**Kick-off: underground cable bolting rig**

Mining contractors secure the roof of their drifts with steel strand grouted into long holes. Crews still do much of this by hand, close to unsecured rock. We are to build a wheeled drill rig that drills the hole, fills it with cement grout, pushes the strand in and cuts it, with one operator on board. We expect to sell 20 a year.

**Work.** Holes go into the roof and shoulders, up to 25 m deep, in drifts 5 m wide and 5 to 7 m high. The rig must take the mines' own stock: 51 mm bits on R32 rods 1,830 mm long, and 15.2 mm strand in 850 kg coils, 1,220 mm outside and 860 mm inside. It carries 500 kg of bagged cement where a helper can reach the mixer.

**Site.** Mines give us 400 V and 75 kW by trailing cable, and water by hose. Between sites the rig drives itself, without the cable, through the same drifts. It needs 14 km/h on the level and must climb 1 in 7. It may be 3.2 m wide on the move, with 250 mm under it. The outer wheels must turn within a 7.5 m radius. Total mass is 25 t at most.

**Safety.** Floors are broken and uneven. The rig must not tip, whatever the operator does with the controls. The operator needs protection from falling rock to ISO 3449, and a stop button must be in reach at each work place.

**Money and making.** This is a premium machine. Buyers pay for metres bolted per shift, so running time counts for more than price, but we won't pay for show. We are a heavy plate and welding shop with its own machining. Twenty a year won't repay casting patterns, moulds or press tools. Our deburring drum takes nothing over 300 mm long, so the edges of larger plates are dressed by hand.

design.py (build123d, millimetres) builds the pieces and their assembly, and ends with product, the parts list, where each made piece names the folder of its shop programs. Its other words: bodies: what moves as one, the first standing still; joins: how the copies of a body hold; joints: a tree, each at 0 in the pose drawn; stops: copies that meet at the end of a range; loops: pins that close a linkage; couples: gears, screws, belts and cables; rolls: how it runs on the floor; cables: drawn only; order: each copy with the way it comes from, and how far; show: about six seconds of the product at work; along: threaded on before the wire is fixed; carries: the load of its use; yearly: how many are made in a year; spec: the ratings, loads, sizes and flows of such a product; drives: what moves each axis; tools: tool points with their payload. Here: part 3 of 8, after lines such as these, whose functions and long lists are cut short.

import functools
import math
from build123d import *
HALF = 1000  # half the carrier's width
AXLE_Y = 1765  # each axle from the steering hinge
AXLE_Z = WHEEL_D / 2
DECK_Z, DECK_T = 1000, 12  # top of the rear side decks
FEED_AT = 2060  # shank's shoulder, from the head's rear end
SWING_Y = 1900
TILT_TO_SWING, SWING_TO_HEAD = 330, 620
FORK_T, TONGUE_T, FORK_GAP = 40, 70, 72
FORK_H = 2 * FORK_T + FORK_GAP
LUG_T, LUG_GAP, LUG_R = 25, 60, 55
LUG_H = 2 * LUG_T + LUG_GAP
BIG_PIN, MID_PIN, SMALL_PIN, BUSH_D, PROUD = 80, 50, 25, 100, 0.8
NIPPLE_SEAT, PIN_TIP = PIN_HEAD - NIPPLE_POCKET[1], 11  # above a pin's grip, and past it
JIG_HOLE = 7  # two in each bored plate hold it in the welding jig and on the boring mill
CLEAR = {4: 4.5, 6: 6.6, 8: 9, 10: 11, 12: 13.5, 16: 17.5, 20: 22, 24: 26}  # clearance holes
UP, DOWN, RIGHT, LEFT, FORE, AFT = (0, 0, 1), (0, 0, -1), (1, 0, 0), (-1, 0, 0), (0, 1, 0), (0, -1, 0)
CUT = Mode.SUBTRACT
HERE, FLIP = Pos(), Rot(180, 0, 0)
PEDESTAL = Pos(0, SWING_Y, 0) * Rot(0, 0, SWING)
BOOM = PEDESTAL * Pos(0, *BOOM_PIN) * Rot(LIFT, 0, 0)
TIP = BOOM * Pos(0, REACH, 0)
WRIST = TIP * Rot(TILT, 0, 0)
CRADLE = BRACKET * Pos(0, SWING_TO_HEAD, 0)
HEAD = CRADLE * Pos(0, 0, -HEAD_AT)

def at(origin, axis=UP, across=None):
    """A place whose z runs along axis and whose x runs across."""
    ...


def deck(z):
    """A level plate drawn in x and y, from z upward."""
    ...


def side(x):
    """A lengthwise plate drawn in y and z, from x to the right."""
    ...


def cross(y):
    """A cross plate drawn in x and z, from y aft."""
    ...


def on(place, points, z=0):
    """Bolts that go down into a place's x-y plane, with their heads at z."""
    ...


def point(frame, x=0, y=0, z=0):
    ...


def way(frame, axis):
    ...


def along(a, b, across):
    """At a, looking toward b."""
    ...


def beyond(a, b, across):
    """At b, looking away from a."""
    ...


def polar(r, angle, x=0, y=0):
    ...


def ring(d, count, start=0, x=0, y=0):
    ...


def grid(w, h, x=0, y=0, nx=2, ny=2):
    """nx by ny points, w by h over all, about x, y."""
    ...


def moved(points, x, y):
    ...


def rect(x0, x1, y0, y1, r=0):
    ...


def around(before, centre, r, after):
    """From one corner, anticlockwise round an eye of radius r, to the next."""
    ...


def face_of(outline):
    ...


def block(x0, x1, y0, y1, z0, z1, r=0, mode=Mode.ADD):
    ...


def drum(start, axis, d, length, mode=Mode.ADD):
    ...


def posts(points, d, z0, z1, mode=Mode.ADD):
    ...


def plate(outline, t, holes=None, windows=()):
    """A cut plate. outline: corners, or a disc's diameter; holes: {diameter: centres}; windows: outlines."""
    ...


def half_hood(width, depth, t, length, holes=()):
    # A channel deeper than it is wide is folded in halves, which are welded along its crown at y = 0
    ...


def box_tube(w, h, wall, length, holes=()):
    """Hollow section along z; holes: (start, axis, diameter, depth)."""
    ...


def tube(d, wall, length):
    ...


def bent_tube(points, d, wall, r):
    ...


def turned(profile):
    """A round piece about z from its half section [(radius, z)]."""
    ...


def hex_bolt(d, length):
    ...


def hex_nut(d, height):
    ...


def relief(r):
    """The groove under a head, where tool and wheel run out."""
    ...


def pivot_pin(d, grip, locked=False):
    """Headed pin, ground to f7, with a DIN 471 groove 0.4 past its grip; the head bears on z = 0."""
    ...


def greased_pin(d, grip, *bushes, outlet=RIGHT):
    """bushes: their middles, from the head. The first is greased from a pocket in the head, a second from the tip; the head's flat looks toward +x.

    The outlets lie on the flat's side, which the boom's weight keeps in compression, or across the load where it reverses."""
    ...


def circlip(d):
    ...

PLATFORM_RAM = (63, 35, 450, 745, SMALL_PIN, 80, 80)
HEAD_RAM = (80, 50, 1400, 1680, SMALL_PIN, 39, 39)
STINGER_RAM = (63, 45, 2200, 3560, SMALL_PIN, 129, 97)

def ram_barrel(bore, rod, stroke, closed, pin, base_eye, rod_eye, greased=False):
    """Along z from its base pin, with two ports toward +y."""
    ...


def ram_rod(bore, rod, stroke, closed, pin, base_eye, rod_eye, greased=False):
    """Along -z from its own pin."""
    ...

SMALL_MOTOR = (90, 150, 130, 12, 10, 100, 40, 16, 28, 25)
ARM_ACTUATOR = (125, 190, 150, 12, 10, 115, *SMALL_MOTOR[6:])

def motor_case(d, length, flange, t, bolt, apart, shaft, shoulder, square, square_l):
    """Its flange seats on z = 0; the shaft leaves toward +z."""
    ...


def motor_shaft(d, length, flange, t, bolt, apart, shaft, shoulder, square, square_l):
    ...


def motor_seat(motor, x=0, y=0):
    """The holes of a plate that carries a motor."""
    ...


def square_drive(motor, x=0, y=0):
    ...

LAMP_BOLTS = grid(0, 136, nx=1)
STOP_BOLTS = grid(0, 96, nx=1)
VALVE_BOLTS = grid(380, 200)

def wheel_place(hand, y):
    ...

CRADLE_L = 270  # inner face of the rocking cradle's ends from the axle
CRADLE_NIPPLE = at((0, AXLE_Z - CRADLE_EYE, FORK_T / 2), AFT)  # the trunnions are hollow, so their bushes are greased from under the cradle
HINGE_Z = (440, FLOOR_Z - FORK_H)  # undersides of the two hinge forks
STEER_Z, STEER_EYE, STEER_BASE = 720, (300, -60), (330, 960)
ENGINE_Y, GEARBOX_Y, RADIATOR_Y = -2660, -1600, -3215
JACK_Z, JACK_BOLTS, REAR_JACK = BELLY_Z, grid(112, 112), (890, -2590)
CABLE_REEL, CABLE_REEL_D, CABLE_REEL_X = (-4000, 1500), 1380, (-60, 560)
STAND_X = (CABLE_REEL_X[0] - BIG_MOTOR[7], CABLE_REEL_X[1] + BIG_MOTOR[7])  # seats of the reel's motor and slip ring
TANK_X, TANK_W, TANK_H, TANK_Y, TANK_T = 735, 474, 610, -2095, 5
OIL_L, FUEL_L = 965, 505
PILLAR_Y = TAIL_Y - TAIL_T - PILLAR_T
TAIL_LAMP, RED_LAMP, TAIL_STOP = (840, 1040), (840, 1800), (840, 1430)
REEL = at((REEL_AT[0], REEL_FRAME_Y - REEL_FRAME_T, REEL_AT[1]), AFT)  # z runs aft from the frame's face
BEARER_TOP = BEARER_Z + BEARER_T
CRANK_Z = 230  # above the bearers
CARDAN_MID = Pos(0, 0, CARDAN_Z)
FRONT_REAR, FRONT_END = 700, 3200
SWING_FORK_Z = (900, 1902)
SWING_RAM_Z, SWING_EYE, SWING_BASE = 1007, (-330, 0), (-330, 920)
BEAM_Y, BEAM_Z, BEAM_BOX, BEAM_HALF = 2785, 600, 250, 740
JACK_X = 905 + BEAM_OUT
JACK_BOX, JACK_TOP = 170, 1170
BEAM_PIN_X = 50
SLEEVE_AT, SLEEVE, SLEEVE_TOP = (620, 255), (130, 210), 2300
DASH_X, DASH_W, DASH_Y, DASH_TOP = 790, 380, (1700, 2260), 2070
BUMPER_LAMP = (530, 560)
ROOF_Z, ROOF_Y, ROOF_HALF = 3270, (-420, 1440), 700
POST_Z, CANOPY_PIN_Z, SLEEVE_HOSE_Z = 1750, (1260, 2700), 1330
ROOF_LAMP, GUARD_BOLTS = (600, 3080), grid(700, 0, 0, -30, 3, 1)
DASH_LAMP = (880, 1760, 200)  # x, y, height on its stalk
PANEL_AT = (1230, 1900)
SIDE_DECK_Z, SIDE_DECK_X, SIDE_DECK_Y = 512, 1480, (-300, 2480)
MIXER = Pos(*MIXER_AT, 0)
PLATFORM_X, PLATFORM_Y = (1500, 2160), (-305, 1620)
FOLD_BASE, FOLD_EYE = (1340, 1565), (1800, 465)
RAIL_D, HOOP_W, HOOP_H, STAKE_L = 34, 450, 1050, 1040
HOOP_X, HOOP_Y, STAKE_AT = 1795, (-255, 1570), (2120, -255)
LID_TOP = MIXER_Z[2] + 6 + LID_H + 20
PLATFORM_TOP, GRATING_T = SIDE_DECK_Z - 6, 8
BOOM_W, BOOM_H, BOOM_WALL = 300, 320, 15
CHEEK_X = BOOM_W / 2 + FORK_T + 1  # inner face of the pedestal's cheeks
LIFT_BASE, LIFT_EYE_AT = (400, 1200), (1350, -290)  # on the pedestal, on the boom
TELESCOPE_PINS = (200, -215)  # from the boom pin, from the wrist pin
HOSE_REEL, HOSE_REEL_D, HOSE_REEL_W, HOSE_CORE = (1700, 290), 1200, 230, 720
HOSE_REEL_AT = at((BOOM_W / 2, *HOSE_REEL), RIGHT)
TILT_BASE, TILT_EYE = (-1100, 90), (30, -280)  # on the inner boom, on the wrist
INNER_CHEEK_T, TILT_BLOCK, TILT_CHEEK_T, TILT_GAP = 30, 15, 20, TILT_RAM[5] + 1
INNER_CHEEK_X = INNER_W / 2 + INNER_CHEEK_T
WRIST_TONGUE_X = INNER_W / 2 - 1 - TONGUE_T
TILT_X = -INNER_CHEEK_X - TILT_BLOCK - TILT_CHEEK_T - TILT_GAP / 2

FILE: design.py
def make_grout_hose():
    turns = [(505 + 9 * (k % 2), 1 + 12 * k) for k in range(20)]
    return turned([(HOSE_CORE / 2, 1), *turns, (HOSE_CORE / 2, turns[-1][1])])


# ======== Wrist ========
WRIST_FACE = TILT_TO_SWING - 160  # the swing actuator's foot, from the wrist pin
WRIST_BOLTS, SWING_BOLTS, ROLL_BOLTS = grid(165, 330, nx=4), ring(170, 12), ring(220, 16, 11.25)
SWING_H, BRACKET_T, BRACKET_Y = 225, 30, 210
WRIST_T, BRACKET_FACE_T = 70, 40
ROLL_FOOT, ROLL_FOOT_BOLTS = 150, grid(180, 150, -170, 0, 4) + grid(180, 280, -170, 0, 4)
SWING_UNIT = "helical rotary actuator 120 degrees, 42 kNm, saddle mount, with its own bearings, seals and stops"
ROLL_UNIT = "helical rotary actuator 360 degrees, 40 kNm, with its own bearings, seals and stops, and a 24 V switch for its middle position"
UPRIGHT_SWITCH = (0, 200, -171)  # its plug, under the case; on within 5 degrees of upright


def make_wrist_plate():
    left, low = TILT_X - LUG_H / 2 - 15, TILT_EYE[1] - 70
    outline = [(left, low, 15), (-190, low, 20), (0, -200, 40), (150, -200, 20), (150, 200, 20), (-150, 200, 20), (left, -120, 20)]
    return plate(outline, WRIST_T, {CLEAR[20]: WRIST_BOLTS})


def make_wrist_tongue():
    y = WRIST_FACE - WRIST_T
    return plate(around((y, 125), (0, 0), 100, (y, -125)), TONGUE_T, {BUSH_D: [(0, 0)], JIG_HOLE: [(y - 35, -70), (y - 35, 70)]})


def make_wrist_ear():
    y, z = WRIST_FACE - WRIST_T, TILT_EYE[1]
    return plate(around((y, z + 130), TILT_EYE, LUG_R, (y, z - 60)), LUG_T, {MID_PIN: [TILT_EYE], JIG_HOLE: [(y - 20, z - 30), (y - 20, z + 65)]})


def make_swing_actuator_case():
    with BuildPart() as case:
        drum((0, 0, 25 - SWING_H), UP, 300, 2 * SWING_H - 50)
        block(-110, 110, -160, -80, -195, 195)
        drum((0, 0, -SWING_H), UP, 150.1, 2 * SWING_H, CUT)
        for x, z in WRIST_BOLTS:
            drum((x, -160, z), FORE, 20, 35, CUT)
    return case.part


def make_swing_actuator_shaft():
    with BuildPart() as shaft:
        drum((0, 0, -SWING_H), UP, 150, 2 * SWING_H)
        for hand in (1, -1):
            drum((0, 0, hand * SWING_H), (0, 0, -hand), 210, 24.8)
            posts(SWING_BOLTS, 20, *sorted((hand * SWING_H, hand * (SWING_H - 24))), CUT)
    return shaft.part


def make_bracket_arm():
    return plate([(150, BRACKET_Y), (-150, BRACKET_Y), *around((-150, 120), (0, 0), 115, (150, 120))], BRACKET_T, {CLEAR[20]: SWING_BOLTS})


def make_bracket_face():
    return plate(rect(-150, 150, -SWING_H, SWING_H), BRACKET_FACE_T, {CLEAR[20]: ROLL_BOLTS})


ROLL_FACE = BRACKET_Y - SWING_TO_HEAD


def make_roll_actuator_shaft():
    with BuildPart() as shaft:
        drum((0, ROLL_FACE, 0), FORE, 270, 42)
        drum((0, ROLL_FACE, 0), FORE, 140, 560)
        drum((0, ROLL_FACE + 500, 0), FORE, 200, 60)
        for x, z in ROLL_BOLTS:
            drum((x, ROLL_FACE, z), FORE, 20, 35, CUT)
    return shaft.part


def make_roll_actuator_case():
    with BuildPart() as case:
        drum((0, ROLL_FACE + 42.2, 0), FORE, 292, 600)
        fillet(case.edges().sort_by(Axis.Y)[-1], 12)
        drum((0, 60, 0), FORE, 298, 50)
        block(60, ROLL_FOOT, -340, 40, -105, 105)
        block(100, ROLL_FOOT, -290, -50, -170, 170)
        drum(UPRIGHT_SWITCH, UP, 14, 30)
        drum((0, ROLL_FACE, 0), FORE, 140.1, 560, CUT)
        drum((0, ROLL_FACE + 499.8, 0), FORE, 200.1, 60.4, CUT)
        for y, z in ROLL_FOOT_BOLTS:
            drum((ROLL_FOOT, y, z), LEFT, 20, 35, CUT)
    return case.part


# ======== Slide ways, for the head in its cradle and the carriage on its beam ========
SPINE_Y, SPINE, SLIDE_W, SLIDE_T = -170, 200, 300, 20
WAY_L, WAY_H, WAY_LIP, WAY_BOLT, KEEPER_T = 600, 50, 35, 25, 20
WAY_BOLTS, WAY_SLEEVE = [(WAY_BOLT, z) for z in (-260, -170, 170, 260)], 25
WAY_BASE_BOLTS = [(SPINE_Y + hand * (SLIDE_W / 2 + y), z) for y, z in WAY_BOLTS for hand in (1, -1)]
CRADLE_TOP = ROLL_FOOT + 30
SLIDE_X = CRADLE_TOP + (WAY_H - SLIDE_T) / 2
HEAD_RAM_AT, HEAD_RAM_Z = (235, 140), (-420, 3560)  # on the cradle, on the head


def make_slide_way():
    low, high = (WAY_H - SLIDE_T) / 2 - 0.25, (WAY_H + SLIDE_T) / 2 + 0.25
    with BuildPart() as guide:
        with BuildSketch(Plane.XZ):
            add(face_of([(-WAY_LIP, 0), (45, 0), (45, WAY_H), (-WAY_LIP, WAY_H), (-WAY_LIP, high), (0.25, high, 0.2), (0.25, low, 0.2), (-WAY_LIP, low)]))
        extrude(amount=WAY_L / 2, both=True)
        posts(WAY_BOLTS, WAY_SLEEVE + 0.5, 0, WAY_H, CUT)
    return guide.part


def make_way_sleeve():
    return tube(WAY_SLEEVE, 3.5, WAY_H)  # the bolts clamp through it and not through the plastic


def make_way_keeper():
    return plate(rect(-WAY_LIP, 50, -WAY_L / 2, WAY_L / 2, 5), KEEPER_T, {16: WAY_BOLTS})


def way_places(x, z=0):
    return [side(x) * Pos(SPINE_Y + hand * SLIDE_W / 2, z, 0) * Rot(0, 0, 90 - 90 * hand) for hand in (1, -1)]


def make_cradle_plate():
    outline = [(-372, -310, 20), (40, -310, 20), (80, -480, 20), (200, -480, 20), (200, -200, 40), (60, 310, 20), (-372, 310, 20)]
    return plate(outline, 30, {CLEAR[20]: ROLL_FOOT_BOLTS, CLEAR[16]: WAY_BASE_BOLTS})


CRADLE_COVER, CRADLE_COVER_Z, CRADLE_COVER_L = 280, 190, 810
CRADLE_CROWN = Pos(ROLL_FOOT - CRADLE_COVER, SPINE_Y, CRADLE_COVER_Z) * Rot(0, 0, 90)


def hood_end(width, depth, holes=None):
    return plate([(width / 2, -depth), (width / 2, 0, 12.5), (-width / 2, 0, 12.5), (-width / 2, -depth)], 5, holes)


def make_cradle_cover():
    return half_hood(CRADLE_COVER, CRADLE_COVER, 5, CRADLE_COVER_L)


def make_cradle_cover_end():
    return hood_end(CRADLE_COVER, CRADLE_COVER)


def make_cradle_lug():
    eye = (HEAD_RAM_AT[0], HEAD_RAM_Z[0])
    return plate(around((CRADLE_TOP, eye[1] - 55), eye, 28, (CRADLE_TOP, eye[1] + 34)), 20, {SMALL_PIN: [eye]})


def make_head_barrel():
    return ram_barrel(*HEAD_RAM)


def make_head_rod():
    return ram_rod(*HEAD_RAM)


# ======== Head frame: x away from the roll-over axis, y along it, z toward the rock ========
SPINE_X = SLIDE_X + SLIDE_T
BEAM_X, BEAM_TOP = SPINE_X + SPINE, 580
SPINE_Z, NOSE_T = (450, 3620), 40
BEAM_SPAN = (SPINE_Z[0], 3500)
BEAM_BOLTS = grid(110, 2800, SPINE_Y, sum(BEAM_SPAN) / 2, 2, 5)
DRILL_AT = (800, SPINE_Y)
STINGER_AT, STINGER_BOX, STINGER_TOP = (355, 5), 150, 3560
STINGER_PIN_Z = 3505
FEED_RAM_X = 490
MAGAZINE_AT, MAGAZINE_D, ROD_CIRCLE, POCKETS, RODS = (710, 270), 440, 350, 20, 19
ROD_D, ROD_L, STARTER_L, ROD_THREAD, ROD_Z = 31.8, 1830, 1525, 80, 1500
MAGAZINE_Z = (ROD_Z - 2, ROD_Z + ROD_L + ROD_THREAD + 2)  # faces of its end plates
HOUSING_H, HOUSING_ARC, HOUSING_SLOT, HOUSING_SLOTS = 200, 190, (28, 110), range(25, 190, 35)
ARM_REACH, ARM_BEAM, ARM_PARK, GRIP_STROKE = 440, 680, -12, 70
# Rings round the rods' ends keep them in their pockets, but for a gate of so many degrees each side of the rod on offer
GATE, RING_R, RING_T = 9, ROD_CIRCLE / 2 + 24, 15
GATE_RING_AT = GATE + HOUSING_ARC + 1
GATE_RING_BOLTS = [polar(RING_R + 11, angle) for angle in (15, 75, 135)]


def arm_pivot():
    """As far from the drill line as from the rod that the magazine offers."""
    apart, near = math.dist(MAGAZINE_AT, DRILL_AT), ARM_REACH - ROD_CIRCLE / 2
    toward = math.degrees(math.atan2(DRILL_AT[1] - MAGAZINE_AT[1], DRILL_AT[0] - MAGAZINE_AT[0]))
    return polar(near, toward - math.degrees(math.acos((near**2 + apart**2 - ARM_REACH**2) / (2 * near * apart))), *MAGAZINE_AT)


ARM_AT = arm_pivot()
PICK, DELIVER = (math.degrees(math.atan2(y - ARM_AT[1], x - ARM_AT[0])) for x, y in (MAGAZINE_AT, DRILL_AT))
ARM = HEAD * Pos(*ARM_AT, 0) * Rot(0, 0, PICK + ARM_PARK)
MAGAZINE = HEAD * Pos(*MAGAZINE_AT, 0) * Rot(0, 0, PICK)
GATE_RING = Pos(*MAGAZINE_AT, 0) * Rot(0, 0, PICK + GATE_RING_AT)
ROTOR_WAY = way(HEAD * Rot(0, 0, PICK + GATE + HOUSING_ARC / 2), LEFT)  # the housings' open side
CRANK_AT, CRANK_T = (1440, MAGAZINE_Z[1] + 36), 25
ARM_MOTOR = Pos(*ARM_AT, CRANK_AT[0] - SMALL_MOTOR[7]) * Rot(0, 0, 45)
INDEX_BOLTS = grid(80, 80)
RETAINER_BOLTS = grid(130, 200)
COLLECTOR_Z, COLLECTOR_BOLTS = 3767, ring(280, 6)
FEEDER_X, FEEDER_GAP = 350, 65
STRAND_Y, HOSE_Y, FEEDER_Z = -660, -410, (1430, 1790)
FEEDER_LINE = FEEDER_X + FEEDER_GAP / 2
FEEDERS = [(STRAND_Y, FEEDER_Z[0]), (HOSE_Y, FEEDER_Z[1])]
PINCH = 58  # each roller's axis from the line
FORK_BACK, CHEEK_T, PINCH_TRAVEL = 139, 12, (8.5, 1.5)  # the strand's pinch roller rides in a fork: open, and past the strand's size
PINCH_BOLTS = grid(44, 54, 45)
SHEAR_AT, SHEAR_BOLTS = (STRAND_Y, 2100), grid(170, 240)
SHELF_Z, SHELF_T = 2260, 20
FEED_STOP_AT, FEED_STOP = (570, 5), 40
HEAD_VALVE = side(STINGER_AT[0] + STINGER_BOX / 2 + 15) * Pos(345, 710, 0) * Rot(0, 0, 90)


def make_head_spine():
    holes = [((SPINE / 2, y - SPINE_Y, z - SPINE_Z[0]), LEFT, 12, 12) for y, z in BEAM_BOLTS]
    return box_tube(SPINE, SPINE, 12, SPINE_Z[1] - SPINE_Z[0], holes)


def make_head_slide():
    return plate(rect(SPINE_Y - SLIDE_W / 2, SPINE_Y + SLIDE_W / 2, 560, 2640, 10), SLIDE_T)


def make_stinger_housing():
    return box_tube(STINGER_BOX, STINGER_BOX, 10, STINGER_TOP, [((-STINGER_BOX / 2, 0, STINGER_PIN_Z), RIGHT, SMALL_PIN, STINGER_BOX)])


def make_spine_end():
    low, high = SPINE_Y - SPINE / 2, SPINE_Y + SPINE / 2
    x, y = (v + FEED_STOP / 2 + 5 for v in FEED_STOP_AT)
    outline = [(SPINE_X, low), (x, low, 15), (x, y, 10), (x - 70, y, 15), (450, high), (SPINE_X, high)]
    return plate(outline, NOSE_T, {CLEAR[24]: [(FEED_RAM_X, SPINE_Y)], 80: [(SPINE_X + SPINE / 2, SPINE_Y)]})


def make_nose_plate():
    outline = [(190, -320, 30), (920, -320, 60), (920, -20, 60), (300, 200, 30), (190, 200, 20)]
    return plate(outline, NOSE_T, {70: [DRILL_AT], CLEAR[12]: moved(RETAINER_BOLTS, *DRILL_AT)})


def make_nose_lug():
    eye = (HEAD_RAM_AT[0], HEAD_RAM_Z[1])
    return plate(around((eye[0] - 40, SPINE_Z[1]), eye, 28, (eye[0] + 40, SPINE_Z[1])), 20, {SMALL_PIN: [eye]})


def make_nose_tube():
    return tube(168, 8, COLLECTOR_Z - DECK_T - SPINE_Z[1] - NOSE_T)


def make_collector_flange():
    return plate(330, DECK_T, {152: [(0, 0)], 10: COLLECTOR_BOLTS})


def make_collector():
    return plate(900, 12, {60: [(0, 0)], CLEAR[10]: COLLECTOR_BOLTS})


def make_collector_ring():
    return plate(330, 8, {230: [(0, 0)], CLEAR[10]: COLLECTOR_BOLTS})

def magazine_end(holes):
    foot = STINGER_AT[1] + STINGER_BOX / 2
    return plate([(300, foot), *around((520, foot), MAGAZINE_AT, MAGAZINE_D / 2 + 8, (300, 230))], 20, holes | {CLEAR[8]: [point(GATE_RING, *p)[:2] for p in GATE_RING_BOLTS]})


def rod_ring(outer, arc, holes=()):
    with BuildPart() as keeper:
        with BuildSketch(Plane.XZ):
            add(face_of(rect(RING_R, outer, 0, RING_T)))
        revolve(axis=Axis.Z, revolution_arc=arc)
        if holes:
            posts(holes, 8, 0, RING_T, CUT)
    return keeper.part


def make_rod_ring():
    return rod_ring(MAGAZINE_D / 2 - 6.2, HOUSING_ARC)


def make_gate_ring():
    return rod_ring(RING_R + 22, 360 - GATE - GATE_RING_AT, GATE_RING_BOLTS)  # unbolts to let the rotor out


def make_magazine_foot():
    return magazine_end({CLEAR[10]: moved(INDEX_BOLTS, *MAGAZINE_AT)})


def make_magazine_top():
    return magazine_end({SMALL_PIN: [ARM_AT, MAGAZINE_AT]})


def make_arm_boss():
    return plate(60, 15, {SMALL_PIN: [(0, 0)]})


def make_magazine_housing():
    r, high = MAGAZINE_D / 2, HOUSING_H
    with BuildPart() as housing:
        with BuildSketch(Plane.XZ):
            add(face_of(rect(r - 6, r, 0, high)))
        revolve(axis=Axis.Z, revolution_arc=HOUSING_ARC)
        with Locations(*[Rot(0, 0, angle) * Pos(r, 0, high / 2) for angle in HOUSING_SLOTS]):
            Box(30, *HOUSING_SLOT, mode=CUT)
    return housing.part


def make_arm_motor_seat():
    corner, bolts = [v + STINGER_BOX / 2 for v in STINGER_AT], ring(ARM_ACTUATOR[5] * math.sqrt(2), 4, 0, *ARM_AT)
    outline = [(300, corner[1]), (corner[0], corner[1]), (corner[0], 35), (500, 35, 15), (600, 134, 30), (490, 245, 30), (300, 245, 20)]
    return plate(outline, 15, {SMALL_MOTOR[6] + 4: [ARM_AT], 10: bolts})


COVER_AT, COVER_L = (350, 710), 600
BUNDLE_PORT, CRADLE_PORT = (400, 820), (300, 700)  # the hoses that leave the head are coupled to the valve bank's underside
COVER_BOLTS = grid(240, COVER_L + 60, *COVER_AT)


def make_cover_tab():
    return plate(rect(-150, 150, -25, 15), 5, {CLEAR[8]: grid(240, 0, ny=1)})


def make_valve_plate():
    return plate(rect(-20, 530, 350, 1070, 10), 15, {12: [point(HEAD_VALVE, *p)[1:] for p in VALVE_BOLTS], 8: COVER_BOLTS, 90: [(130, 710), BUNDLE_PORT, CRADLE_PORT]})


VALVE_FACE, COVER_W, COVER_H = STINGER_AT[0] + STINGER_BOX / 2 + 15, 340, 485
COVER_CROWN = Pos(VALVE_FACE + COVER_H, COVER_AT[0], COVER_AT[1] - COVER_L / 2) * Rot(0, 0, -90)


def make_valve_cover():
    with BuildPart() as cover:
        add(half_hood(COVER_W, COVER_H, 5, COVER_L))
        block(-5, COVER_W / 2 - 50, -10, 5, COVER_L / 2 - 95, COVER_L / 2 + 95, mode=CUT)
    return cover.part


def make_valve_cover_end():
    return hood_end(COVER_W, COVER_H, {120: [(0, -330)]})


GUARD_W, GUARD_L = 360, 400
GUARD_CROWN = Pos(-20, STINGER_AT[1] + STINGER_BOX / 2 + 5 - GUARD_W / 2, 0) * Rot(0, 0, 90)


def make_hose_guard():
    return half_hood(GUARD_W, 380, 5, GUARD_L)


# ======== Strand and hose feeders ========
def make_feeder_plate():
    edge = SPINE_Y - SPINE / 2
    outline = [(edge, 1250), (edge, SHELF_Z), (-785, SHELF_Z), (-785, 1700, 60), (-800, 1600, 60), (-800, 1250, 30)]
    holes = {SMALL_PIN: [(HOSE_Y + PINCH, FEEDER_Z[1])], 12: moved(SHEAR_BOLTS, *SHEAR_AT), 10: moved(PINCH_BOLTS, STRAND_Y + FORK_BACK, FEEDER_Z[0])}
    return plate(outline, 20, holes)


def make_feeder_guide():
    return plate(rect(-FEEDER_GAP / 2, FEEDER_GAP / 2, -100, 100), 15, {32: [(0, 0)]})


def feeder_cover(holes):
    return plate(rect(-130, 110, -110, 110, 15), 15, motor_seat(SMALL_MOTOR, -PINCH, 0) | holes)


def make_strand_feeder_cover():
    return feeder_cover({})


def make_hose_feeder_cover():
    return feeder_cover({SMALL_PIN: [(PINCH, 0)]})


# Rim radius and groove width: the strand wedges on its grooves' edges; the hose lies in its grooves, squeezed from 25 to 20
STRAND_GROOVE, HOSE_GROOVE = (PINCH - 4, 13), (PINCH - 2, 26)
PINCH_BORE = SMALL_PIN + 0.1


def feed_roller(bore, r, groove, w=FEEDER_GAP - 2):
    root, near, far = PINCH - 10, (w - groove) / 2, (w + groove) / 2
    return turned([(bore / 2, 0), (r - 1, 0), (r, 1), (r, near), (root, near), (root, far), (r, far), (r, w - 1), (r - 1, w), (bore / 2, w)])


def drive_roller(r, groove):
    with BuildPart() as roller:
        add(feed_roller(SMALL_MOTOR[8], r, groove))
        extrude(face_of(square_drive(SMALL_MOTOR)), FEEDER_GAP, UP, mode=CUT)
    return roller.part


def make_strand_drive_roller():
    return drive_roller(*STRAND_GROOVE)


def make_hose_drive_roller():
    return drive_roller(*HOSE_GROOVE)


def make_strand_pinch_roller():
    return feed_roller(PINCH_BORE, *STRAND_GROOVE, FEEDER_GAP - 2 * CHEEK_T - 4)


def make_hose_pinch_roller():
    return feed_roller(PINCH_BORE, *HOSE_GROOVE)


FORK_HALF = 84.5  # the fork slides between the feeder's two guides


def make_pinch_cheek():
    return plate(rect(PINCH - 30, FORK_BACK, -FORK_HALF, FORK_HALF, 4), CHEEK_T, {SMALL_PIN: [(PINCH, 0)]})


def make_pinch_yoke():
    return plate(rect(5 - FORK_HALF, FORK_HALF - 5, CHEEK_T + 1, FEEDER_GAP - CHEEK_T - 1), 15, {CLEAR[10]: [(0, FEEDER_GAP / 2)]})


def make_pinch_pin():
    r = (SMALL_PIN + 0.02) / 2
    return turned([(0, 0), (11.5, 0), (r, 3), (r, 57), (11.5, 60), (0, 60)])  # the feeder's plate and cover shut it in


PINCH_RAM = "hydraulic block cylinder 25/16 x 10, 7 kN at 140 bar"


def make_pinch_cylinder():
    with BuildPart() as body:
        block(10, 80, -38, 38, 0, FEEDER_GAP, 3)
        drum((10, 0, FEEDER_GAP / 2), RIGHT, 16.1, 30, CUT)
        drum((31.8 - PINCH_TRAVEL[1], 0, FEEDER_GAP / 2), RIGHT, 25, 15.4 + sum(PINCH_TRAVEL), CUT)
        posts(PINCH_BOLTS, CLEAR[10], 0, FEEDER_GAP, CUT)
    return body.part


def make_pinch_rod():
    with BuildPart() as rod:
        drum((0, 0, FEEDER_GAP / 2), RIGHT, 16, 40)
        drum((32, 0, FEEDER_GAP / 2), RIGHT, 24.9, 15)
        drum((0, 0, FEEDER_GAP / 2), RIGHT, 10, 20, CUT)
    return rod.part


def make_small_motor_case():
    return motor_case(*SMALL_MOTOR)


def make_small_motor_shaft():
    return motor_shaft(*SMALL_MOTOR)


SHEAR = "strand shear with 90 mm hydraulic cylinder and tip bender, 15.2 mm, 150 kN"


def make_shear_body():
    with BuildPart() as body:
        block(-105, 105, -140, 140, 0, 12, 12)
        block(-60, 60, -130, 130, 12, 110, 12)
        drum((0, 0, 110), UP, 115, 130)
        drum((0, -90, 110), UP, 60, 90)  # bender
        drum((0, -140, FEEDER_GAP / 2), FORE, 20, 280, CUT)
        block(-20.1, 20.1, -10.1, 10.1, 15, 130, mode=CUT)
        drum((0, 0, 95), UP, 90, 70.4, CUT)
        posts(SHEAR_BOLTS, CLEAR[12], 0, 12, CUT)
    return body.part


def make_shear_blade():
    with BuildPart() as blade:
        with BuildSketch(Plane.YZ):
            add(face_of([(-10, 45.2), (10, 60), (10, 126), (-10, 126)]))
        extrude(amount=20, both=True)
        drum((0, 0, 125.2), UP, 89.9, 40)
    return blade.part


# ======== Indexer ========
# A cranked tube turns about the strand's own line. With the drill drawn back it sets first the hose nozzle, then its own mouth behind the retainer.
INDEXER_AT, INDEXER_H, TUBE_FOOT_T = (FEEDER_LINE, STRAND_Y), 160, 15
INDEXER_BOLTS, TUBE_BOLTS = grid(135, 135), ring(92, 4, 45)
INDEXER = Pos(*INDEXER_AT, SHELF_Z + SHELF_T)
CRANK_R, STRAND_ON_HOLE = math.dist(INDEXER_AT, DRILL_AT), math.degrees(math.atan2(DRILL_AT[1] - STRAND_Y, DRILL_AT[0] - FEEDER_LINE))
NOZZLE_AHEAD, NOZZLE_D, NOZZLE_L, TUBE_D = 6, 42, 100, 48
NOZZLE_AT = polar(CRANK_R, NOZZLE_AHEAD)
STRAND_BORE = 28  # under two strands, so that the next one pushes the cut one home
MOUTH_Z = SPINE_Z[1] - 105 - SHELF_Z - SHELF_T
INDEXER_UNIT = f"helical rotary actuator 60 degrees, 600 Nm, with a {STRAND_BORE} mm through bore and its own bearings and stops"


def make_indexer_shelf():
    holes = {40: [INDEXER_AT], 50: [(FEEDER_LINE, HOSE_Y)], 12: moved(INDEXER_BOLTS, *INDEXER_AT)}
    edge = SPINE_Y - SPINE / 2
    return plate([(290, edge), (290, -785, 20), (475, -785, 20), (475, -520, 60), (420, -380, 60), (395, edge)], SHELF_T, holes)


def make_indexer_case():
    with BuildPart() as case:
        block(-85, 85, -85, 85, 0, 15, 15)
        drum((0, 0, 0), UP, 135, INDEXER_H - 25.2)
        posts(INDEXER_BOLTS, CLEAR[12], 0, 15, CUT)
        drum((0, 0, 0), UP, 60.1, INDEXER_H, CUT)
        drum((0, 0, 19.8), UP, 90.1, 40.4, CUT)
    return case.part


def make_indexer_shaft():
    bore, neck = STRAND_BORE / 2, INDEXER_H - 25
    with BuildPart() as shaft:
        add(turned([(bore + 5, 1), (30, 1), (30, 20), (45, 20), (45, 60), (30, 60), (30, neck), (60, neck), (60, INDEXER_H), (bore, INDEXER_H), (bore, 15)]))
        posts(TUBE_BOLTS, 10, INDEXER_H - 20, INDEXER_H, CUT)
    return shaft.part


def make_tube_foot():
    return plate(120, TUBE_FOOT_T, {STRAND_BORE: [(0, 0)], CLEAR[10]: TUBE_BOLTS})


def make_strand_tube():
    rise = MOUTH_Z - INDEXER_H - TUBE_FOOT_T
    return bent_tube([(0, 0, 0), (0, 0, 360), (CRANK_R, 0, rise - 360), (CRANK_R, 0, rise)], TUBE_D, (TUBE_D - STRAND_BORE) / 2, 430)


def make_nozzle_plate():
    return plate(rect(CRANK_R - 42, CRANK_R + 40, -40, 105, 35), 15, {TUBE_D + 0.4: [(CRANK_R, 0)], NOZZLE_D + 0.4: [NOZZLE_AT]})


def make_hose_nozzle():
    return tube(NOZZLE_D, 4, NOZZLE_L)


# ======== Drill feed ========
CARRIAGE_X = BEAM_TOP + (WAY_H - SLIDE_T) / 2
CARRIAGE_Z = -600  # its middle, from the shank's shoulder
FEED_BACK, FEED_STROKE = ROD_Z - ROD_THREAD - 30, 2040  # the retainer holds a rod 20 clear of the next one
DRILL_BOLTS = grid(210, 420, 0, 0, 2, 2)
DRILL = Pos(*DRILL_AT, 0)
CARRIAGE_T = 30
DRILL_BASE = CARRIAGE_X + CARRIAGE_T - DRILL_AT[0]
ROPE_X, ROPE_Y, ANCHOR_T = 546, (SPINE_Y + 70, SPINE_Y - 70), 25  # the ropes' runs to the carriage and to the beam
ANCHOR_Z, ANCHOR_L = 1800, 150
ANCHOR_FACE, ANCHOR_BOLTS = SPINE_Y - SPINE / 2 + 15, grid(0, 100, 485, ANCHOR_Z, 1, 3)
FEED_RAM = f"feed cylinder 63/40 x {FEED_STROKE // 2} with two rope sheaves, 210 bar"
FEED_RAM_Z = SPINE_Z[0] + 90 + (FEED_AT - FEED_BACK) / 2  # the barrel's rear end
ROCK_DRILL = "hydraulic rock drill 16 kW 59 Hz, 80 cm3 rotation motor, 630 Nm, R32 shank"


def make_feed_beam():
    high, half, wall = BEAM_TOP - BEAM_X, SPINE / 2, 15
    right = [(0, half, 3), (high - SLIDE_T, half, 6), (high - SLIDE_T, SLIDE_W / 2, 2), (high, SLIDE_W / 2, 2), (high, half - wall, 2), (wall, half - wall, 6)]
    with BuildPart() as beam:
        extrude(face_of(right + [(x, -y, r) for x, y, r in right[::-1]]), BEAM_SPAN[1] - BEAM_SPAN[0], UP)
        for y, z in BEAM_BOLTS:
            drum((0, y - SPINE_Y, z - BEAM_SPAN[0]), RIGHT, CLEAR[12], wall, CUT)
        for x, z in ANCHOR_BOLTS:
            drum((x - BEAM_X, -half, z - BEAM_SPAN[0]), FORE, CLEAR[16], wall, CUT)
    return beam.part


def make_anchor_base():
    return plate(rect(445, 525, ANCHOR_Z - ANCHOR_L / 2, ANCHOR_Z + ANCHOR_L / 2), 20, {16: ANCHOR_BOLTS})


def make_beam_anchor():
    return plate(rect(445, ROPE_X + 16, ANCHOR_FACE, ANCHOR_FACE + 35), ANCHOR_T, {13: [(ROPE_X, ROPE_Y[1])]})


def make_carriage_anchor():
    y = ROPE_Y[0]
    return plate([(CARRIAGE_X, y - 65), (CARRIAGE_X, y + 13), (ROPE_X - 20, y + 13, 8), (ROPE_X - 20, y - 20, 8), (ROPE_X, y - 65, 8)], ANCHOR_T, {13: [(ROPE_X, y)]})


def make_feed_cylinder_rod():
    length = FEED_STROKE / 2 + 250
    with BuildPart() as rod:
        drum((0, 0, 0), DOWN, 24, NOSE_T + 26)
        drum((0, 0, 0), UP, 40, length)
        drum((0, 0, length), DOWN, 62.9, 50)
    return rod.part


def make_feed_cylinder_barrel():
    with BuildPart() as barrel:
        drum((0, 0, 0), UP, 75, 1500)
        for z in (60, 1440):
            block(BEAM_X + 15.3 - FEED_RAM_X, 50, -28, 28, z - 50, z + 50)  # shoe
            drum((45, 0, z), RIGHT, 130, 22)  # sheave
        drum((0, 0, 0), UP, 40.1, 200, CUT)
        drum((0, 0, 109.8), UP, 63, FEED_STROKE / 2 + 50.4, CUT)
    return barrel.part


def make_carriage_plate():
    return plate(rect(SPINE_Y - 200, SPINE_Y + 200, -WAY_L / 2, WAY_L / 2, 15), CARRIAGE_T, {CLEAR[16]: WAY_BASE_BOLTS, 16: moved(DRILL_BOLTS, SPINE_Y, 0)})


FEED_STOP_Z = (FEED_BACK + CARRIAGE_Z - WAY_L / 2, FEED_BACK + FEED_STROKE + CARRIAGE_Z + WAY_L / 2)


def make_rear_feed_stop():
    return box_tube(FEED_STOP, FEED_STOP, 5, FEED_STOP_Z[0] - SPINE_Z[0])


def make_front_feed_stop():
    return box_tube(FEED_STOP, FEED_STOP, 5, SPINE_Z[1] - FEED_STOP_Z[1])


def make_rock_drill():
    with BuildPart() as drill:
        block(DRILL_BASE, DRILL_BASE + 20, -130, 130, CARRIAGE_Z - 250, CARRIAGE_Z + 250)
        block(DRILL_BASE + 20, 85, -80, 80, -900, -380, 20)  # percussion cylinder
        block(-140, 130, -110, 110, -360, -210, 45)  # gear housing
        block(-85, 85, -80, 80, -380, -360, 20)
        drum((0, 0, -210), UP, 130, 130)  # flushing head
        drum((115, 0, -560), UP, 95, 200)  # rotation motor
        for hand in (1, -1):
            drum((20, hand * 70, -720), (0, hand, 0), 120, 55)  # accumulators
        posts(grid(130, 170), 22, -920, -190)  # side bolts
        drum((0, 0, -330), UP, 45.1, 260, CUT)
        drum((0, 0, -330.2), UP, 90.1, 60.4, CUT)
        drum((0, 0, -800.4), UP, 44.1, 471, CUT)
        for y, z in DRILL_BOLTS:
            drum((DRILL_BASE, y, CARRIAGE_Z + z), RIGHT, CLEAR[16], 20, CUT)
    return drill.part


R32 = {"d": ROD_D, "pitch": 12.7}  # rope thread
R32_SOCKET = R32 | {"male": False, "from": (0, 0, 0), "to": (0, 0, ROD_THREAD + 2)}


def make_shank():
    return turned([(0, -330), (45, -330), (45, -270), (22.5, -270), (22.5, 0), (ROD_D / 2, 0), (ROD_D / 2, ROD_THREAD), (0, ROD_THREAD)])


def make_drill_piston():
    return turned([(0, -760.2), (22, -760.2), (22, -330.2), (0, -330.2)])


def drill_rod(length, sleeve=170):
    r = ROD_D / 2
    return turned([(r, 0), (22, 0), (22, sleeve), (r, sleeve + 30), (r, length + ROD_THREAD), (4.5, length + ROD_THREAD), (4.5, ROD_THREAD + 2), (r, ROD_THREAD + 2)])


def make_drill_rod():
    return drill_rod(ROD_L)


def make_starter_rod():
    return drill_rod(STARTER_L)  # shorter than the others, so that the indexer passes in front of its bit


def make_drill_bit():
    with BuildPart() as bit:
        add(turned([(ROD_D / 2, 0), (22, 0), (22, 85), (25.5, 108), (16, 115), (0, 115), (0, ROD_THREAD + 2), (ROD_D / 2, ROD_THREAD + 2)]))
        posts(ring(52, 6, 30), 10, 88, 116, CUT)  # flushing grooves
        with Locations(*[(*p, 110) for p in ring(38, 6)], *[(*p, 115) for p in ring(16, 3)]):
            Sphere(5)
    return bit.part


RETAINER = "rod retainer and centraliser for R32 rods with 50 mm hydraulic cylinder, 40 kN"


def make_retainer_body():
    with BuildPart() as body:
        block(-90, 90, -125, 125, -95, 0, 20)
        drum((0, -125, -48), AFT, 90, 80)
        drum((0, 0, 0), DOWN, 54, 95, CUT)
        block(-25.1, 25.1, -107.2, -15.8, -73.1, -22.9, mode=CUT)
        posts(RETAINER_BOLTS, 12, -25, 0, CUT)
    return body.part


def make_retainer_jaw():
    with BuildPart() as jaw:
        block(-25, 25, -107, -27, -73, -23)
    return jaw.part


# ======== Rod magazine and arm ========
INDEX_UNIT = "hydraulic indexing motor 400 Nm with brake and square shaft"
INDEX_L = 200
STAR_Z, STAR_T, GRIP_T = (1760, 2890), 15, 12
POCKET_PLACES = ring(ROD_CIRCLE, POCKETS, 360 / POCKETS)
STAR_BOLTS = ring(220, 4, 45)
ROTOR_Z = (MAGAZINE_Z[0] + INDEX_L + SMALL_MOTOR[7], MAGAZINE_Z[1] - 0.5)


def make_index_drive_case():
    with BuildPart() as case:
        drum((0, 0, 0), UP, 150, INDEX_L)
        drum((0, 0, INDEX_L), DOWN, SMALL_MOTOR[6] + 0.1, 90, CUT)
        drum((0, 0, INDEX_L - 45), DOWN, 1.6 * SMALL_MOTOR[6] + 0.1, 45.2, CUT)
        posts(INDEX_BOLTS, 10, 0, 22, CUT)
    return case.part


def make_index_drive_shaft():
    return motor_shaft(*SMALL_MOTOR)


def make_rotor_foot():
    return plate(90, 25, {}, [square_drive(SMALL_MOTOR)])


def make_rotor_tube():
    return tube(70, 6, ROTOR_Z[1] - ROTOR_Z[0] - 45)


ROTOR_BORE = SMALL_PIN + 0.5


def make_rotor_top():
    return plate(90, 20, {ROTOR_BORE: [(0, 0)]})


def make_star_wheel():
    return plate(ROD_CIRCLE - 4, STAR_T, {70.4: [(0, 0)], ROD_D + 1: POCKET_PLACES, 10: STAR_BOLTS})


def make_star_grip():
    return plate(ROD_CIRCLE + 22, GRIP_T, {110: [(0, 0)], ROD_D - 0.8: POCKET_PLACES, CLEAR[10]: STAR_BOLTS})


def make_rotor_pin():
    r = (SMALL_PIN + 0.05) / 2
    return turned([(0, -42), (r - 1, -42), (r, -39), *relief(r), (17, 0), (17, 5), (16, 6), (0, 6)])


GRIPPER_Z, GRIPPER_BOLTS, JAW_PIVOT = (2050, 3100), grid(0, 180, nx=1), (62, 26)
GRIPPER = f"rod gripper with two hydraulic cylinders: jaws 5 kN, slide {GRIP_STROKE} mm 3 kN"


def crank(holes, windows):
    """Dog-legged, to pass the drill line."""
    outer = around((ARM_BEAM - 60, -55, 15), (ARM_BEAM, 0), 75, (430, 270, 120))
    return plate([*outer, *around((200, 200, 120), (0, 0), 42, (250, 120, 60)), (420, 170, 60)], CRANK_T, holes, windows)


def make_lower_crank():
    return crank({}, [square_drive(SMALL_MOTOR)])


def make_upper_crank():
    return crank({SMALL_PIN + 0.3: [(0, 0)]}, [])


def make_arm_beam():
    foot = CRANK_AT[0] + CRANK_T
    return box_tube(90, 90, 6, CRANK_AT[1] - foot, [((-45, 0, z + v - foot), RIGHT, 21.5, 90) for z in GRIPPER_Z for _, v in GRIPPER_BOLTS])


def make_arm_sleeve():
    return tube(21.3, 3.6, 90)  # keeps the gripper bolts from crushing the beam


GRIPPER_BACK = ARM_BEAM - 45 - ARM_REACH - GRIP_STROKE  # from the jaws' centre, with the slide drawn back
GRIPPER_BARS = grid(120, 80)


def make_gripper_body():
    with BuildPart() as body:
        block(40, GRIPPER_BACK, -78, 78, -135, 135, 12)
        block(30, 95.2, -80, 80, -70.2, 70.2, mode=CUT)
        for _, z in grid(0, 150, nx=1, ny=4):
            drum((110, -92, z), FORE, 18, 184)  # ports
        for y, z in GRIPPER_BARS:
            drum((90, y, z), RIGHT, 20.1, 40, CUT)
        for _, z in GRIPPER_BOLTS:
            drum((GRIPPER_BACK, 0, z), LEFT, 12, 28, CUT)
    return body.part


def make_gripper_slide():
    with BuildPart() as head:
        block(42, 95, -74, 74, -70, 70, 10)
        block(30, 86, -80, 80, -30.2, 30.2, mode=CUT)
        posts(grid(0, 2 * JAW_PIVOT[1], JAW_PIVOT[0], 0, 1), 16, -31, 31)
        for y, z in GRIPPER_BARS:
            drum((90, y, z), RIGHT, 20, GRIPPER_BACK + GRIP_STROKE - 90)
    return head.part


def make_gripper_jaw():
    x, y = JAW_PIVOT
    with BuildPart() as jaw:
        with BuildSketch(Plane.XY.offset(-30)):
            add(face_of([(-12, 9), (x, 9), (x, y + 14), (-12, 20, 3)]))
            with Locations(JAW_PIVOT):
                Circle(20)
                Circle(8.05, mode=CUT)
            Circle(ROD_D / 2, mode=CUT)
        extrude(amount=60)
    return jaw.part


def make_arm_actuator_case():
    return motor_case(*ARM_ACTUATOR)


def make_arm_actuator_shaft():
    return motor_shaft(*ARM_ACTUATOR)


# ======== Rear stinger ========
STINGER_TIP = (1.1 - point(HEAD, *STINGER_AT, 0)[2]) / way(HEAD, UP)[2]  # it stands on the floor
STINGER = Pos(*STINGER_AT, STINGER_TIP)
LEG_FOOT, LEG_L, LEG_JOINT, LEG_PIN = 50, 1100, 1000, 95


def make_stinger_tube():
    return box_tube(STINGER_BOX - 21, STINGER_BOX - 21, 9.5, 2500)


def make_stinger_leg():
    return box_tube(110, 110, 6, LEG_L, [((-55, 0, LEG_PIN - LEG_FOOT), RIGHT, SMALL_PIN, 110)])


def make_stinger_foot():
    return turned([(0, 0), (10, 0), (78, 32), (78, LEG_FOOT - 1), (77, LEG_FOOT), (0, LEG_FOOT)])


def make_stinger_barrel():
    return ram_barrel(*STINGER_RAM)


def make_stinger_rod():
    return ram_rod(*STINGER_RAM)


# ======== Where the cylinders and the repeated units stand ========
HANDS = (1, -1)
STEER_ENDS = [((hand * STEER_BASE[0], STEER_BASE[1], STEER_Z), (hand * STEER_EYE[0], STEER_EYE[1], STEER_Z), UP) for hand in HANDS]
SWING_ENDS = [((*SWING_BASE, SWING_RAM_Z), point(PEDESTAL, *SWING_EYE, SWING_RAM_Z), UP)]
BOOM_AXIS = way(BOOM, RIGHT)
LIFT_ENDS = [(point(BOOM, 0, *LIFT_EYE_AT), point(PEDESTAL, 0, *LIFT_BASE), BOOM_AXIS)]
TELESCOPE_ENDS = [(point(BOOM, 0, TELESCOPE_PINS[0]), point(TIP, 0, TELESCOPE_PINS[1]), BOOM_AXIS)]
TILT_ENDS = [(point(TIP, TILT_X, *TILT_BASE), point(WRIST, TILT_X, *TILT_EYE), BOOM_AXIS)]
HEAD_ENDS = [(point(CRADLE, *HEAD_RAM_AT, HEAD_RAM_Z[0]), point(HEAD, *HEAD_RAM_AT, HEAD_RAM_Z[1]), way(HEAD, FORE))]
STINGER_ENDS = [(point(HEAD, *STINGER_AT, STINGER_PIN_Z), point(HEAD * STINGER, z=LEG_PIN), way(HEAD, RIGHT))]
BEAM_END_X = JACK_X - (JACK_BOX - 30) / 2 - 15
BEAM_ENDS = [((hand * BEAM_PIN_X, BEAM_Y, BEAM_Z), (hand * (BEAM_END_X - 35), BEAM_Y, BEAM_Z), UP) for hand in HANDS]
CANOPY_ENDS = [(*[(hand * SLEEVE_AT[0], SLEEVE_AT[1], z) for z in CANOPY_PIN_Z], RIGHT) for hand in HANDS]
FOLD_RAM_Y = PLATFORM_Y[1] + 21.5 + PLATFORM_RAM[5] / 2
FOLD_ENDS = [(*[(x, FOLD_RAM_Y, z) for x, z in (FOLD_BASE, FOLD_EYE)], FORE)]


def barrels(ends):
    return [along(*end) for end in ends]


def rods(ends):
    return [beyond(*end) for end in ends]


def pins(ends, k, reach):
    """The pins through the base (0) or rod (1) eyes, with their heads so far from the cylinder's line."""
    return [at(Vector(end[k]) + Vector(end[2]) * reach, Vector(end[2]) * reach) for end in ends]


def facing(places, *stops):
    """Pins, each turned so that the flat of its head looks toward its stop."""
    return [at(point(place), way(place, UP), stop) for place, stop in zip(places, stops)]


def lugs(z):
    """The undersides of two level lugs about a cylinder's eye."""
    return z - LUG_H / 2, z + LUG_GAP / 2


def forks(zs):
    return [z + rise for z in zs for rise in (0, FORK_T + FORK_GAP)]


FRONT_AXLE, REAR_AXLE = Pos(0, AXLE_Y, 0), Pos(0, -AXLE_Y, 0)
FRONT_WHEELS, REAR_WHEELS = ([wheel_place(hand, y) for hand in HANDS] for y in (AXLE_Y, -AXLE_Y))
BEAMS = [Pos(0, BEAM_Y, 0) * Rot(0, 0, angle) for angle in (0, 180)]
FRONT_JACKS = [beam * Pos(JACK_X, 0, 0) for beam in BEAMS]
REAR_JACKS = [Pos(hand * REAR_JACK[0], REAR_JACK[1], 0) for hand in HANDS]
TRUNNIONS = [REAR_AXLE * at((0, hand * (CRADLE_L + 2 * FORK_T + 1), AXLE_Z), (0, hand, 0)) for hand in HANDS]
TANK_ENDS = [(-TANK_X, OIL_L + TANK_T), (TANK_X, 0), (TANK_X, FUEL_L + TANK_T)]
CRANKSHAFT = at((0, ENGINE_Y, BEARER_TOP + CRANK_Z), FORE)
GEARBOX_PLACE = Pos(0, GEARBOX_Y, BEARER_TOP)
FRONT_PINION, REAR_PINION = along((0, AXLE_Y, AXLE_Z), point(CARDAN_MID), RIGHT), at((0, -AXLE_Y, AXLE_Z), FORE)
STRAND_REEL = REEL * Pos(0, 0, 1.2)
CABLE_DRIVE, SLIP_RING = at((STAND_X[0], *CABLE_REEL), RIGHT), at((STAND_X[1], *CABLE_REEL), LEFT)
MIXER_DRIVE = MIXER * Pos(0, 0, LID_TOP) * FLIP
HOSE_DRIVE = BOOM * HOSE_REEL_AT
FEEDER_FACES = [HEAD * side(FEEDER_X) * Pos(*p) for p in FEEDERS]
FEEDER_DRIVES = [face * Pos(-PINCH, 0, FEEDER_GAP + 15) * FLIP for face in FEEDER_FACES]
PINCH_RAM_PLACE = FEEDER_FACES[0] * Pos(FORK_BACK, 0)
GRIPPERS = [ARM * Pos(ARM_REACH + GRIP_STROKE, 0, z) for z in GRIPPER_Z]
SHEAR_PLACE = HEAD * side(FEEDER_X) * Pos(*SHEAR_AT)
RETAINER_PLACE = HEAD * Pos(*DRILL_AT, SPINE_Z[1])
TAIL_LAMPS, RED_LAMPS = ([at((hand * x, PILLAR_Y, z), AFT) for hand in HANDS] for x, z in (TAIL_LAMP, RED_LAMP))
BUMPER_LAMPS = [at((hand * BUMPER_LAMP[0], FRONT_END + 10, BUMPER_LAMP[1]), FORE) for hand in HANDS]
DASH_LAMPS = [at((hand * DASH_LAMP[0], DASH_LAMP[1], DASH_TOP + DASH_LAMP[2]), FORE) for hand in HANDS]
ROOF_LAMPS = [at((hand * ROOF_LAMP[0], y, ROOF_LAMP[1]), axis) for y, axis in ((ROOF_Y[1], FORE), (ROOF_Y[0] - DECK_T, AFT)) for hand in HANDS]
PANEL_FACE = side(HALF - 10)
TAIL_STOP_PLACE, MIXER_STOP_PLACE = at((-TAIL_STOP[0], PILLAR_Y, TAIL_STOP[1]), AFT), PANEL_FACE * Pos(PANEL_AT[0], PANEL_AT[1] - 300)
PILLAR_BOLTS = [bolt for lamp in TAIL_LAMPS + RED_LAMPS for bolt in on(lamp, LAMP_BOLTS)] + on(TAIL_STOP_PLACE, STOP_BOLTS)
SOCKETS = [(HOOP_X + hand * HOOP_W / 2, y) for y in HOOP_Y for hand in HANDS] + [STAKE_AT]
LOOSE_HOOPS = [Pos(HOOP_X, y, PLATFORM_TOP) for y in HOOP_Y]
FIXED_HOOP = Pos(1455, 2025, SIDE_DECK_Z) * Rot(0, 0, 90)
HOOP_BAR = at(((RAIL_D - HOOP_W) / 2, 0, HOOP_H / 2), RIGHT)
GUARD_X = 1374

# The greased pivots
BOOM_BUSH_X, WRIST_BUSH_X = (BOOM_W + FORK_T + PROUD) / 2, WRIST_TONGUE_X + TONGUE_T / 2
CRADLE_ENDS = [REAR_AXLE * cross(y) for y in (CRADLE_L + FORK_T, -CRADLE_L)]
HINGE_PINS = facing([deck(HINGE_Z[0]) * FLIP, deck(HINGE_Z[1] + FORK_H)], FORE, FORE)
KINGPINS = facing([Pos(0, SWING_Y, z + FORK_H) for z in SWING_FORK_Z], AFT, AFT)
BOOM_PINS = facing([BOOM * side(CHEEK_X + FORK_T)], way(BOOM, AFT))
LIFT_PINS = facing(pins(LIFT_ENDS, 0, FORK_H / 2) + pins(LIFT_ENDS, 1, FORK_H / 2), way(BOOM, FORE), way(PEDESTAL, AFT))
WRIST_PINS = facing([TIP * side(INNER_CHEEK_X)], way(BOOM, AFT))
RAM_BASE_PINS = facing(pins(STEER_ENDS + SWING_ENDS, 0, LUG_H / 2), (1, 2, 0), (-1, 2, 0), (-1, -2, 0))
STEER_ROD_PINS = facing(pins(STEER_ENDS, 1, LUG_H / 2), AFT, AFT)
SWING_ROD_PINS = facing(pins(SWING_ENDS, 1, LUG_H / 2), way(PEDESTAL, (1, 2, 0)))
TILT_BASE_PINS = facing(pins(TILT_ENDS, 0, -TILT_GAP / 2 - TILT_CHEEK_T), way(BOOM, FORE))
TILT_ROD_PINS = facing(pins(TILT_ENDS, 1, -LUG_H / 2), way(WRIST, FORE))
BIG_PINS = HINGE_PINS + KINGPINS + BOOM_PINS + LIFT_PINS + WRIST_PINS

MID_PINS = RAM_BASE_PINS + STEER_ROD_PINS + SWING_ROD_PINS + TILT_BASE_PINS + TILT_ROD_PINS
NIPPLES = [pin * deck(NIPPLE_SEAT) for pin in BIG_PINS + MID_PINS]
NIPPLES += [pin * deck(-2 * half - PIN_TIP) * FLIP for pin, half in zip(BOOM_PINS + WRIST_PINS, (CHEEK_X + FORK_T, INNER_CHEEK_X))]
NIPPLES += [end * CRADLE_NIPPLE for end in CRADLE_ENDS]


# ======== Pins, circlips, bolts and nuts ========
def make_pin_25x41():
    return pivot_pin(25, 41)


def make_pin_25x61():
    return pivot_pin(25, 61)


def make_pin_25x80():
    return pivot_pin(25, 80)


def make_pin_25x100():
    return pivot_pin(25, 100)


def make_pin_25x101():
    return pivot_pin(25, 101)


def make_pin_25x109():
    return pivot_pin(25, 109)


def make_pin_25x110():
    return pivot_pin(25, 110)


def make_pin_25x122():
    return pivot_pin(25, 122)


def make_pin_25x130():
    return pivot_pin(25, 130)


def make_pin_25x150():
    return pivot_pin(25, 150)


def make_pin_25x204():
    return pivot_pin(25, 204)


def make_pin_25x225():
    return pivot_pin(25, 225)


def make_pin_25x250():
    return pivot_pin(25, 250)


def make_pin_50x110():
    return greased_pin(50, 110, LUG_H / 2, outlet=FORE)


def make_pin_50x200():
    return greased_pin(50, 200, TILT_CHEEK_T + TILT_GAP / 2)


def make_pin_50x305():
    return pivot_pin(50, 305)


def make_pin_50x380():
    return pivot_pin(50, 380)


def make_pin_80x152():
    return greased_pin(80, 152, FORK_H / 2, outlet=FORE)


def make_pin_80x305():
    return greased_pin(80, 305, *[INNER_CHEEK_X - hand * WRIST_BUSH_X for hand in HANDS])


def make_pin_80x462():
    return greased_pin(80, 462, *[CHEEK_X + FORK_T - hand * BOOM_BUSH_X for hand in HANDS])


def make_circlip_25():
    return circlip(25)


def make_circlip_50():
    return circlip(50)


def make_circlip_80():
    return circlip(80)


def make_bolt_m8x16():
    return hex_bolt(8, 16)


def make_bolt_m8x20():
    return hex_bolt(8, 20)


def make_bolt_m8x30():
    return hex_bolt(8, 30)


def make_bolt_m8x35():
    return hex_bolt(8, 35)


def make_bolt_m10x16():
    return hex_bolt(10, 16)


def make_bolt_m10x20():
    return hex_bolt(10, 20)


def make_bolt_m10x25():
    return hex_bolt(10, 25)


def make_bolt_m10x30():
    return hex_bolt(10, 30)


def make_bolt_m10x35():
    return hex_bolt(10, 35)


def make_bolt_m10x80():
    return hex_bolt(10, 80)


def make_bolt_m12x25():
    return hex_bolt(12, 25)


def make_bolt_m12x30():
    return hex_bolt(12, 30)


def make_bolt_m12x35():
    return hex_bolt(12, 35)


def make_bolt_m12x40():
    return hex_bolt(12, 40)


def make_bolt_m12x60():
    return hex_bolt(12, 60)


def make_bolt_m12x110():
    return hex_bolt(12, 110)


def make_bolt_m16x35():
    return hex_bolt(16, 35)


def make_bolt_m16x40():
    return hex_bolt(16, 40)


def make_bolt_m16x45():
    return hex_bolt(16, 45)


def make_bolt_m16x100():
    return hex_bolt(16, 100)


def make_bolt_m20x50():
    return hex_bolt(20, 50)


def make_bolt_m20x60():
    return hex_bolt(20, 60)


def make_bolt_m20x70():
    return hex_bolt(20, 70)


def make_bolt_m20x100():
    return hex_bolt(20, 100)


def make_bolt_m24x55():
    return hex_bolt(24, 55)


def make_nut_m8():
    return hex_nut(8, 6.8)


def make_nut_m12():
    return hex_nut(12, 10.8)


def make_nut_m20():
    return hex_nut(20, 18)


def make_nut_m24():
    return hex_nut(24, 21.5)
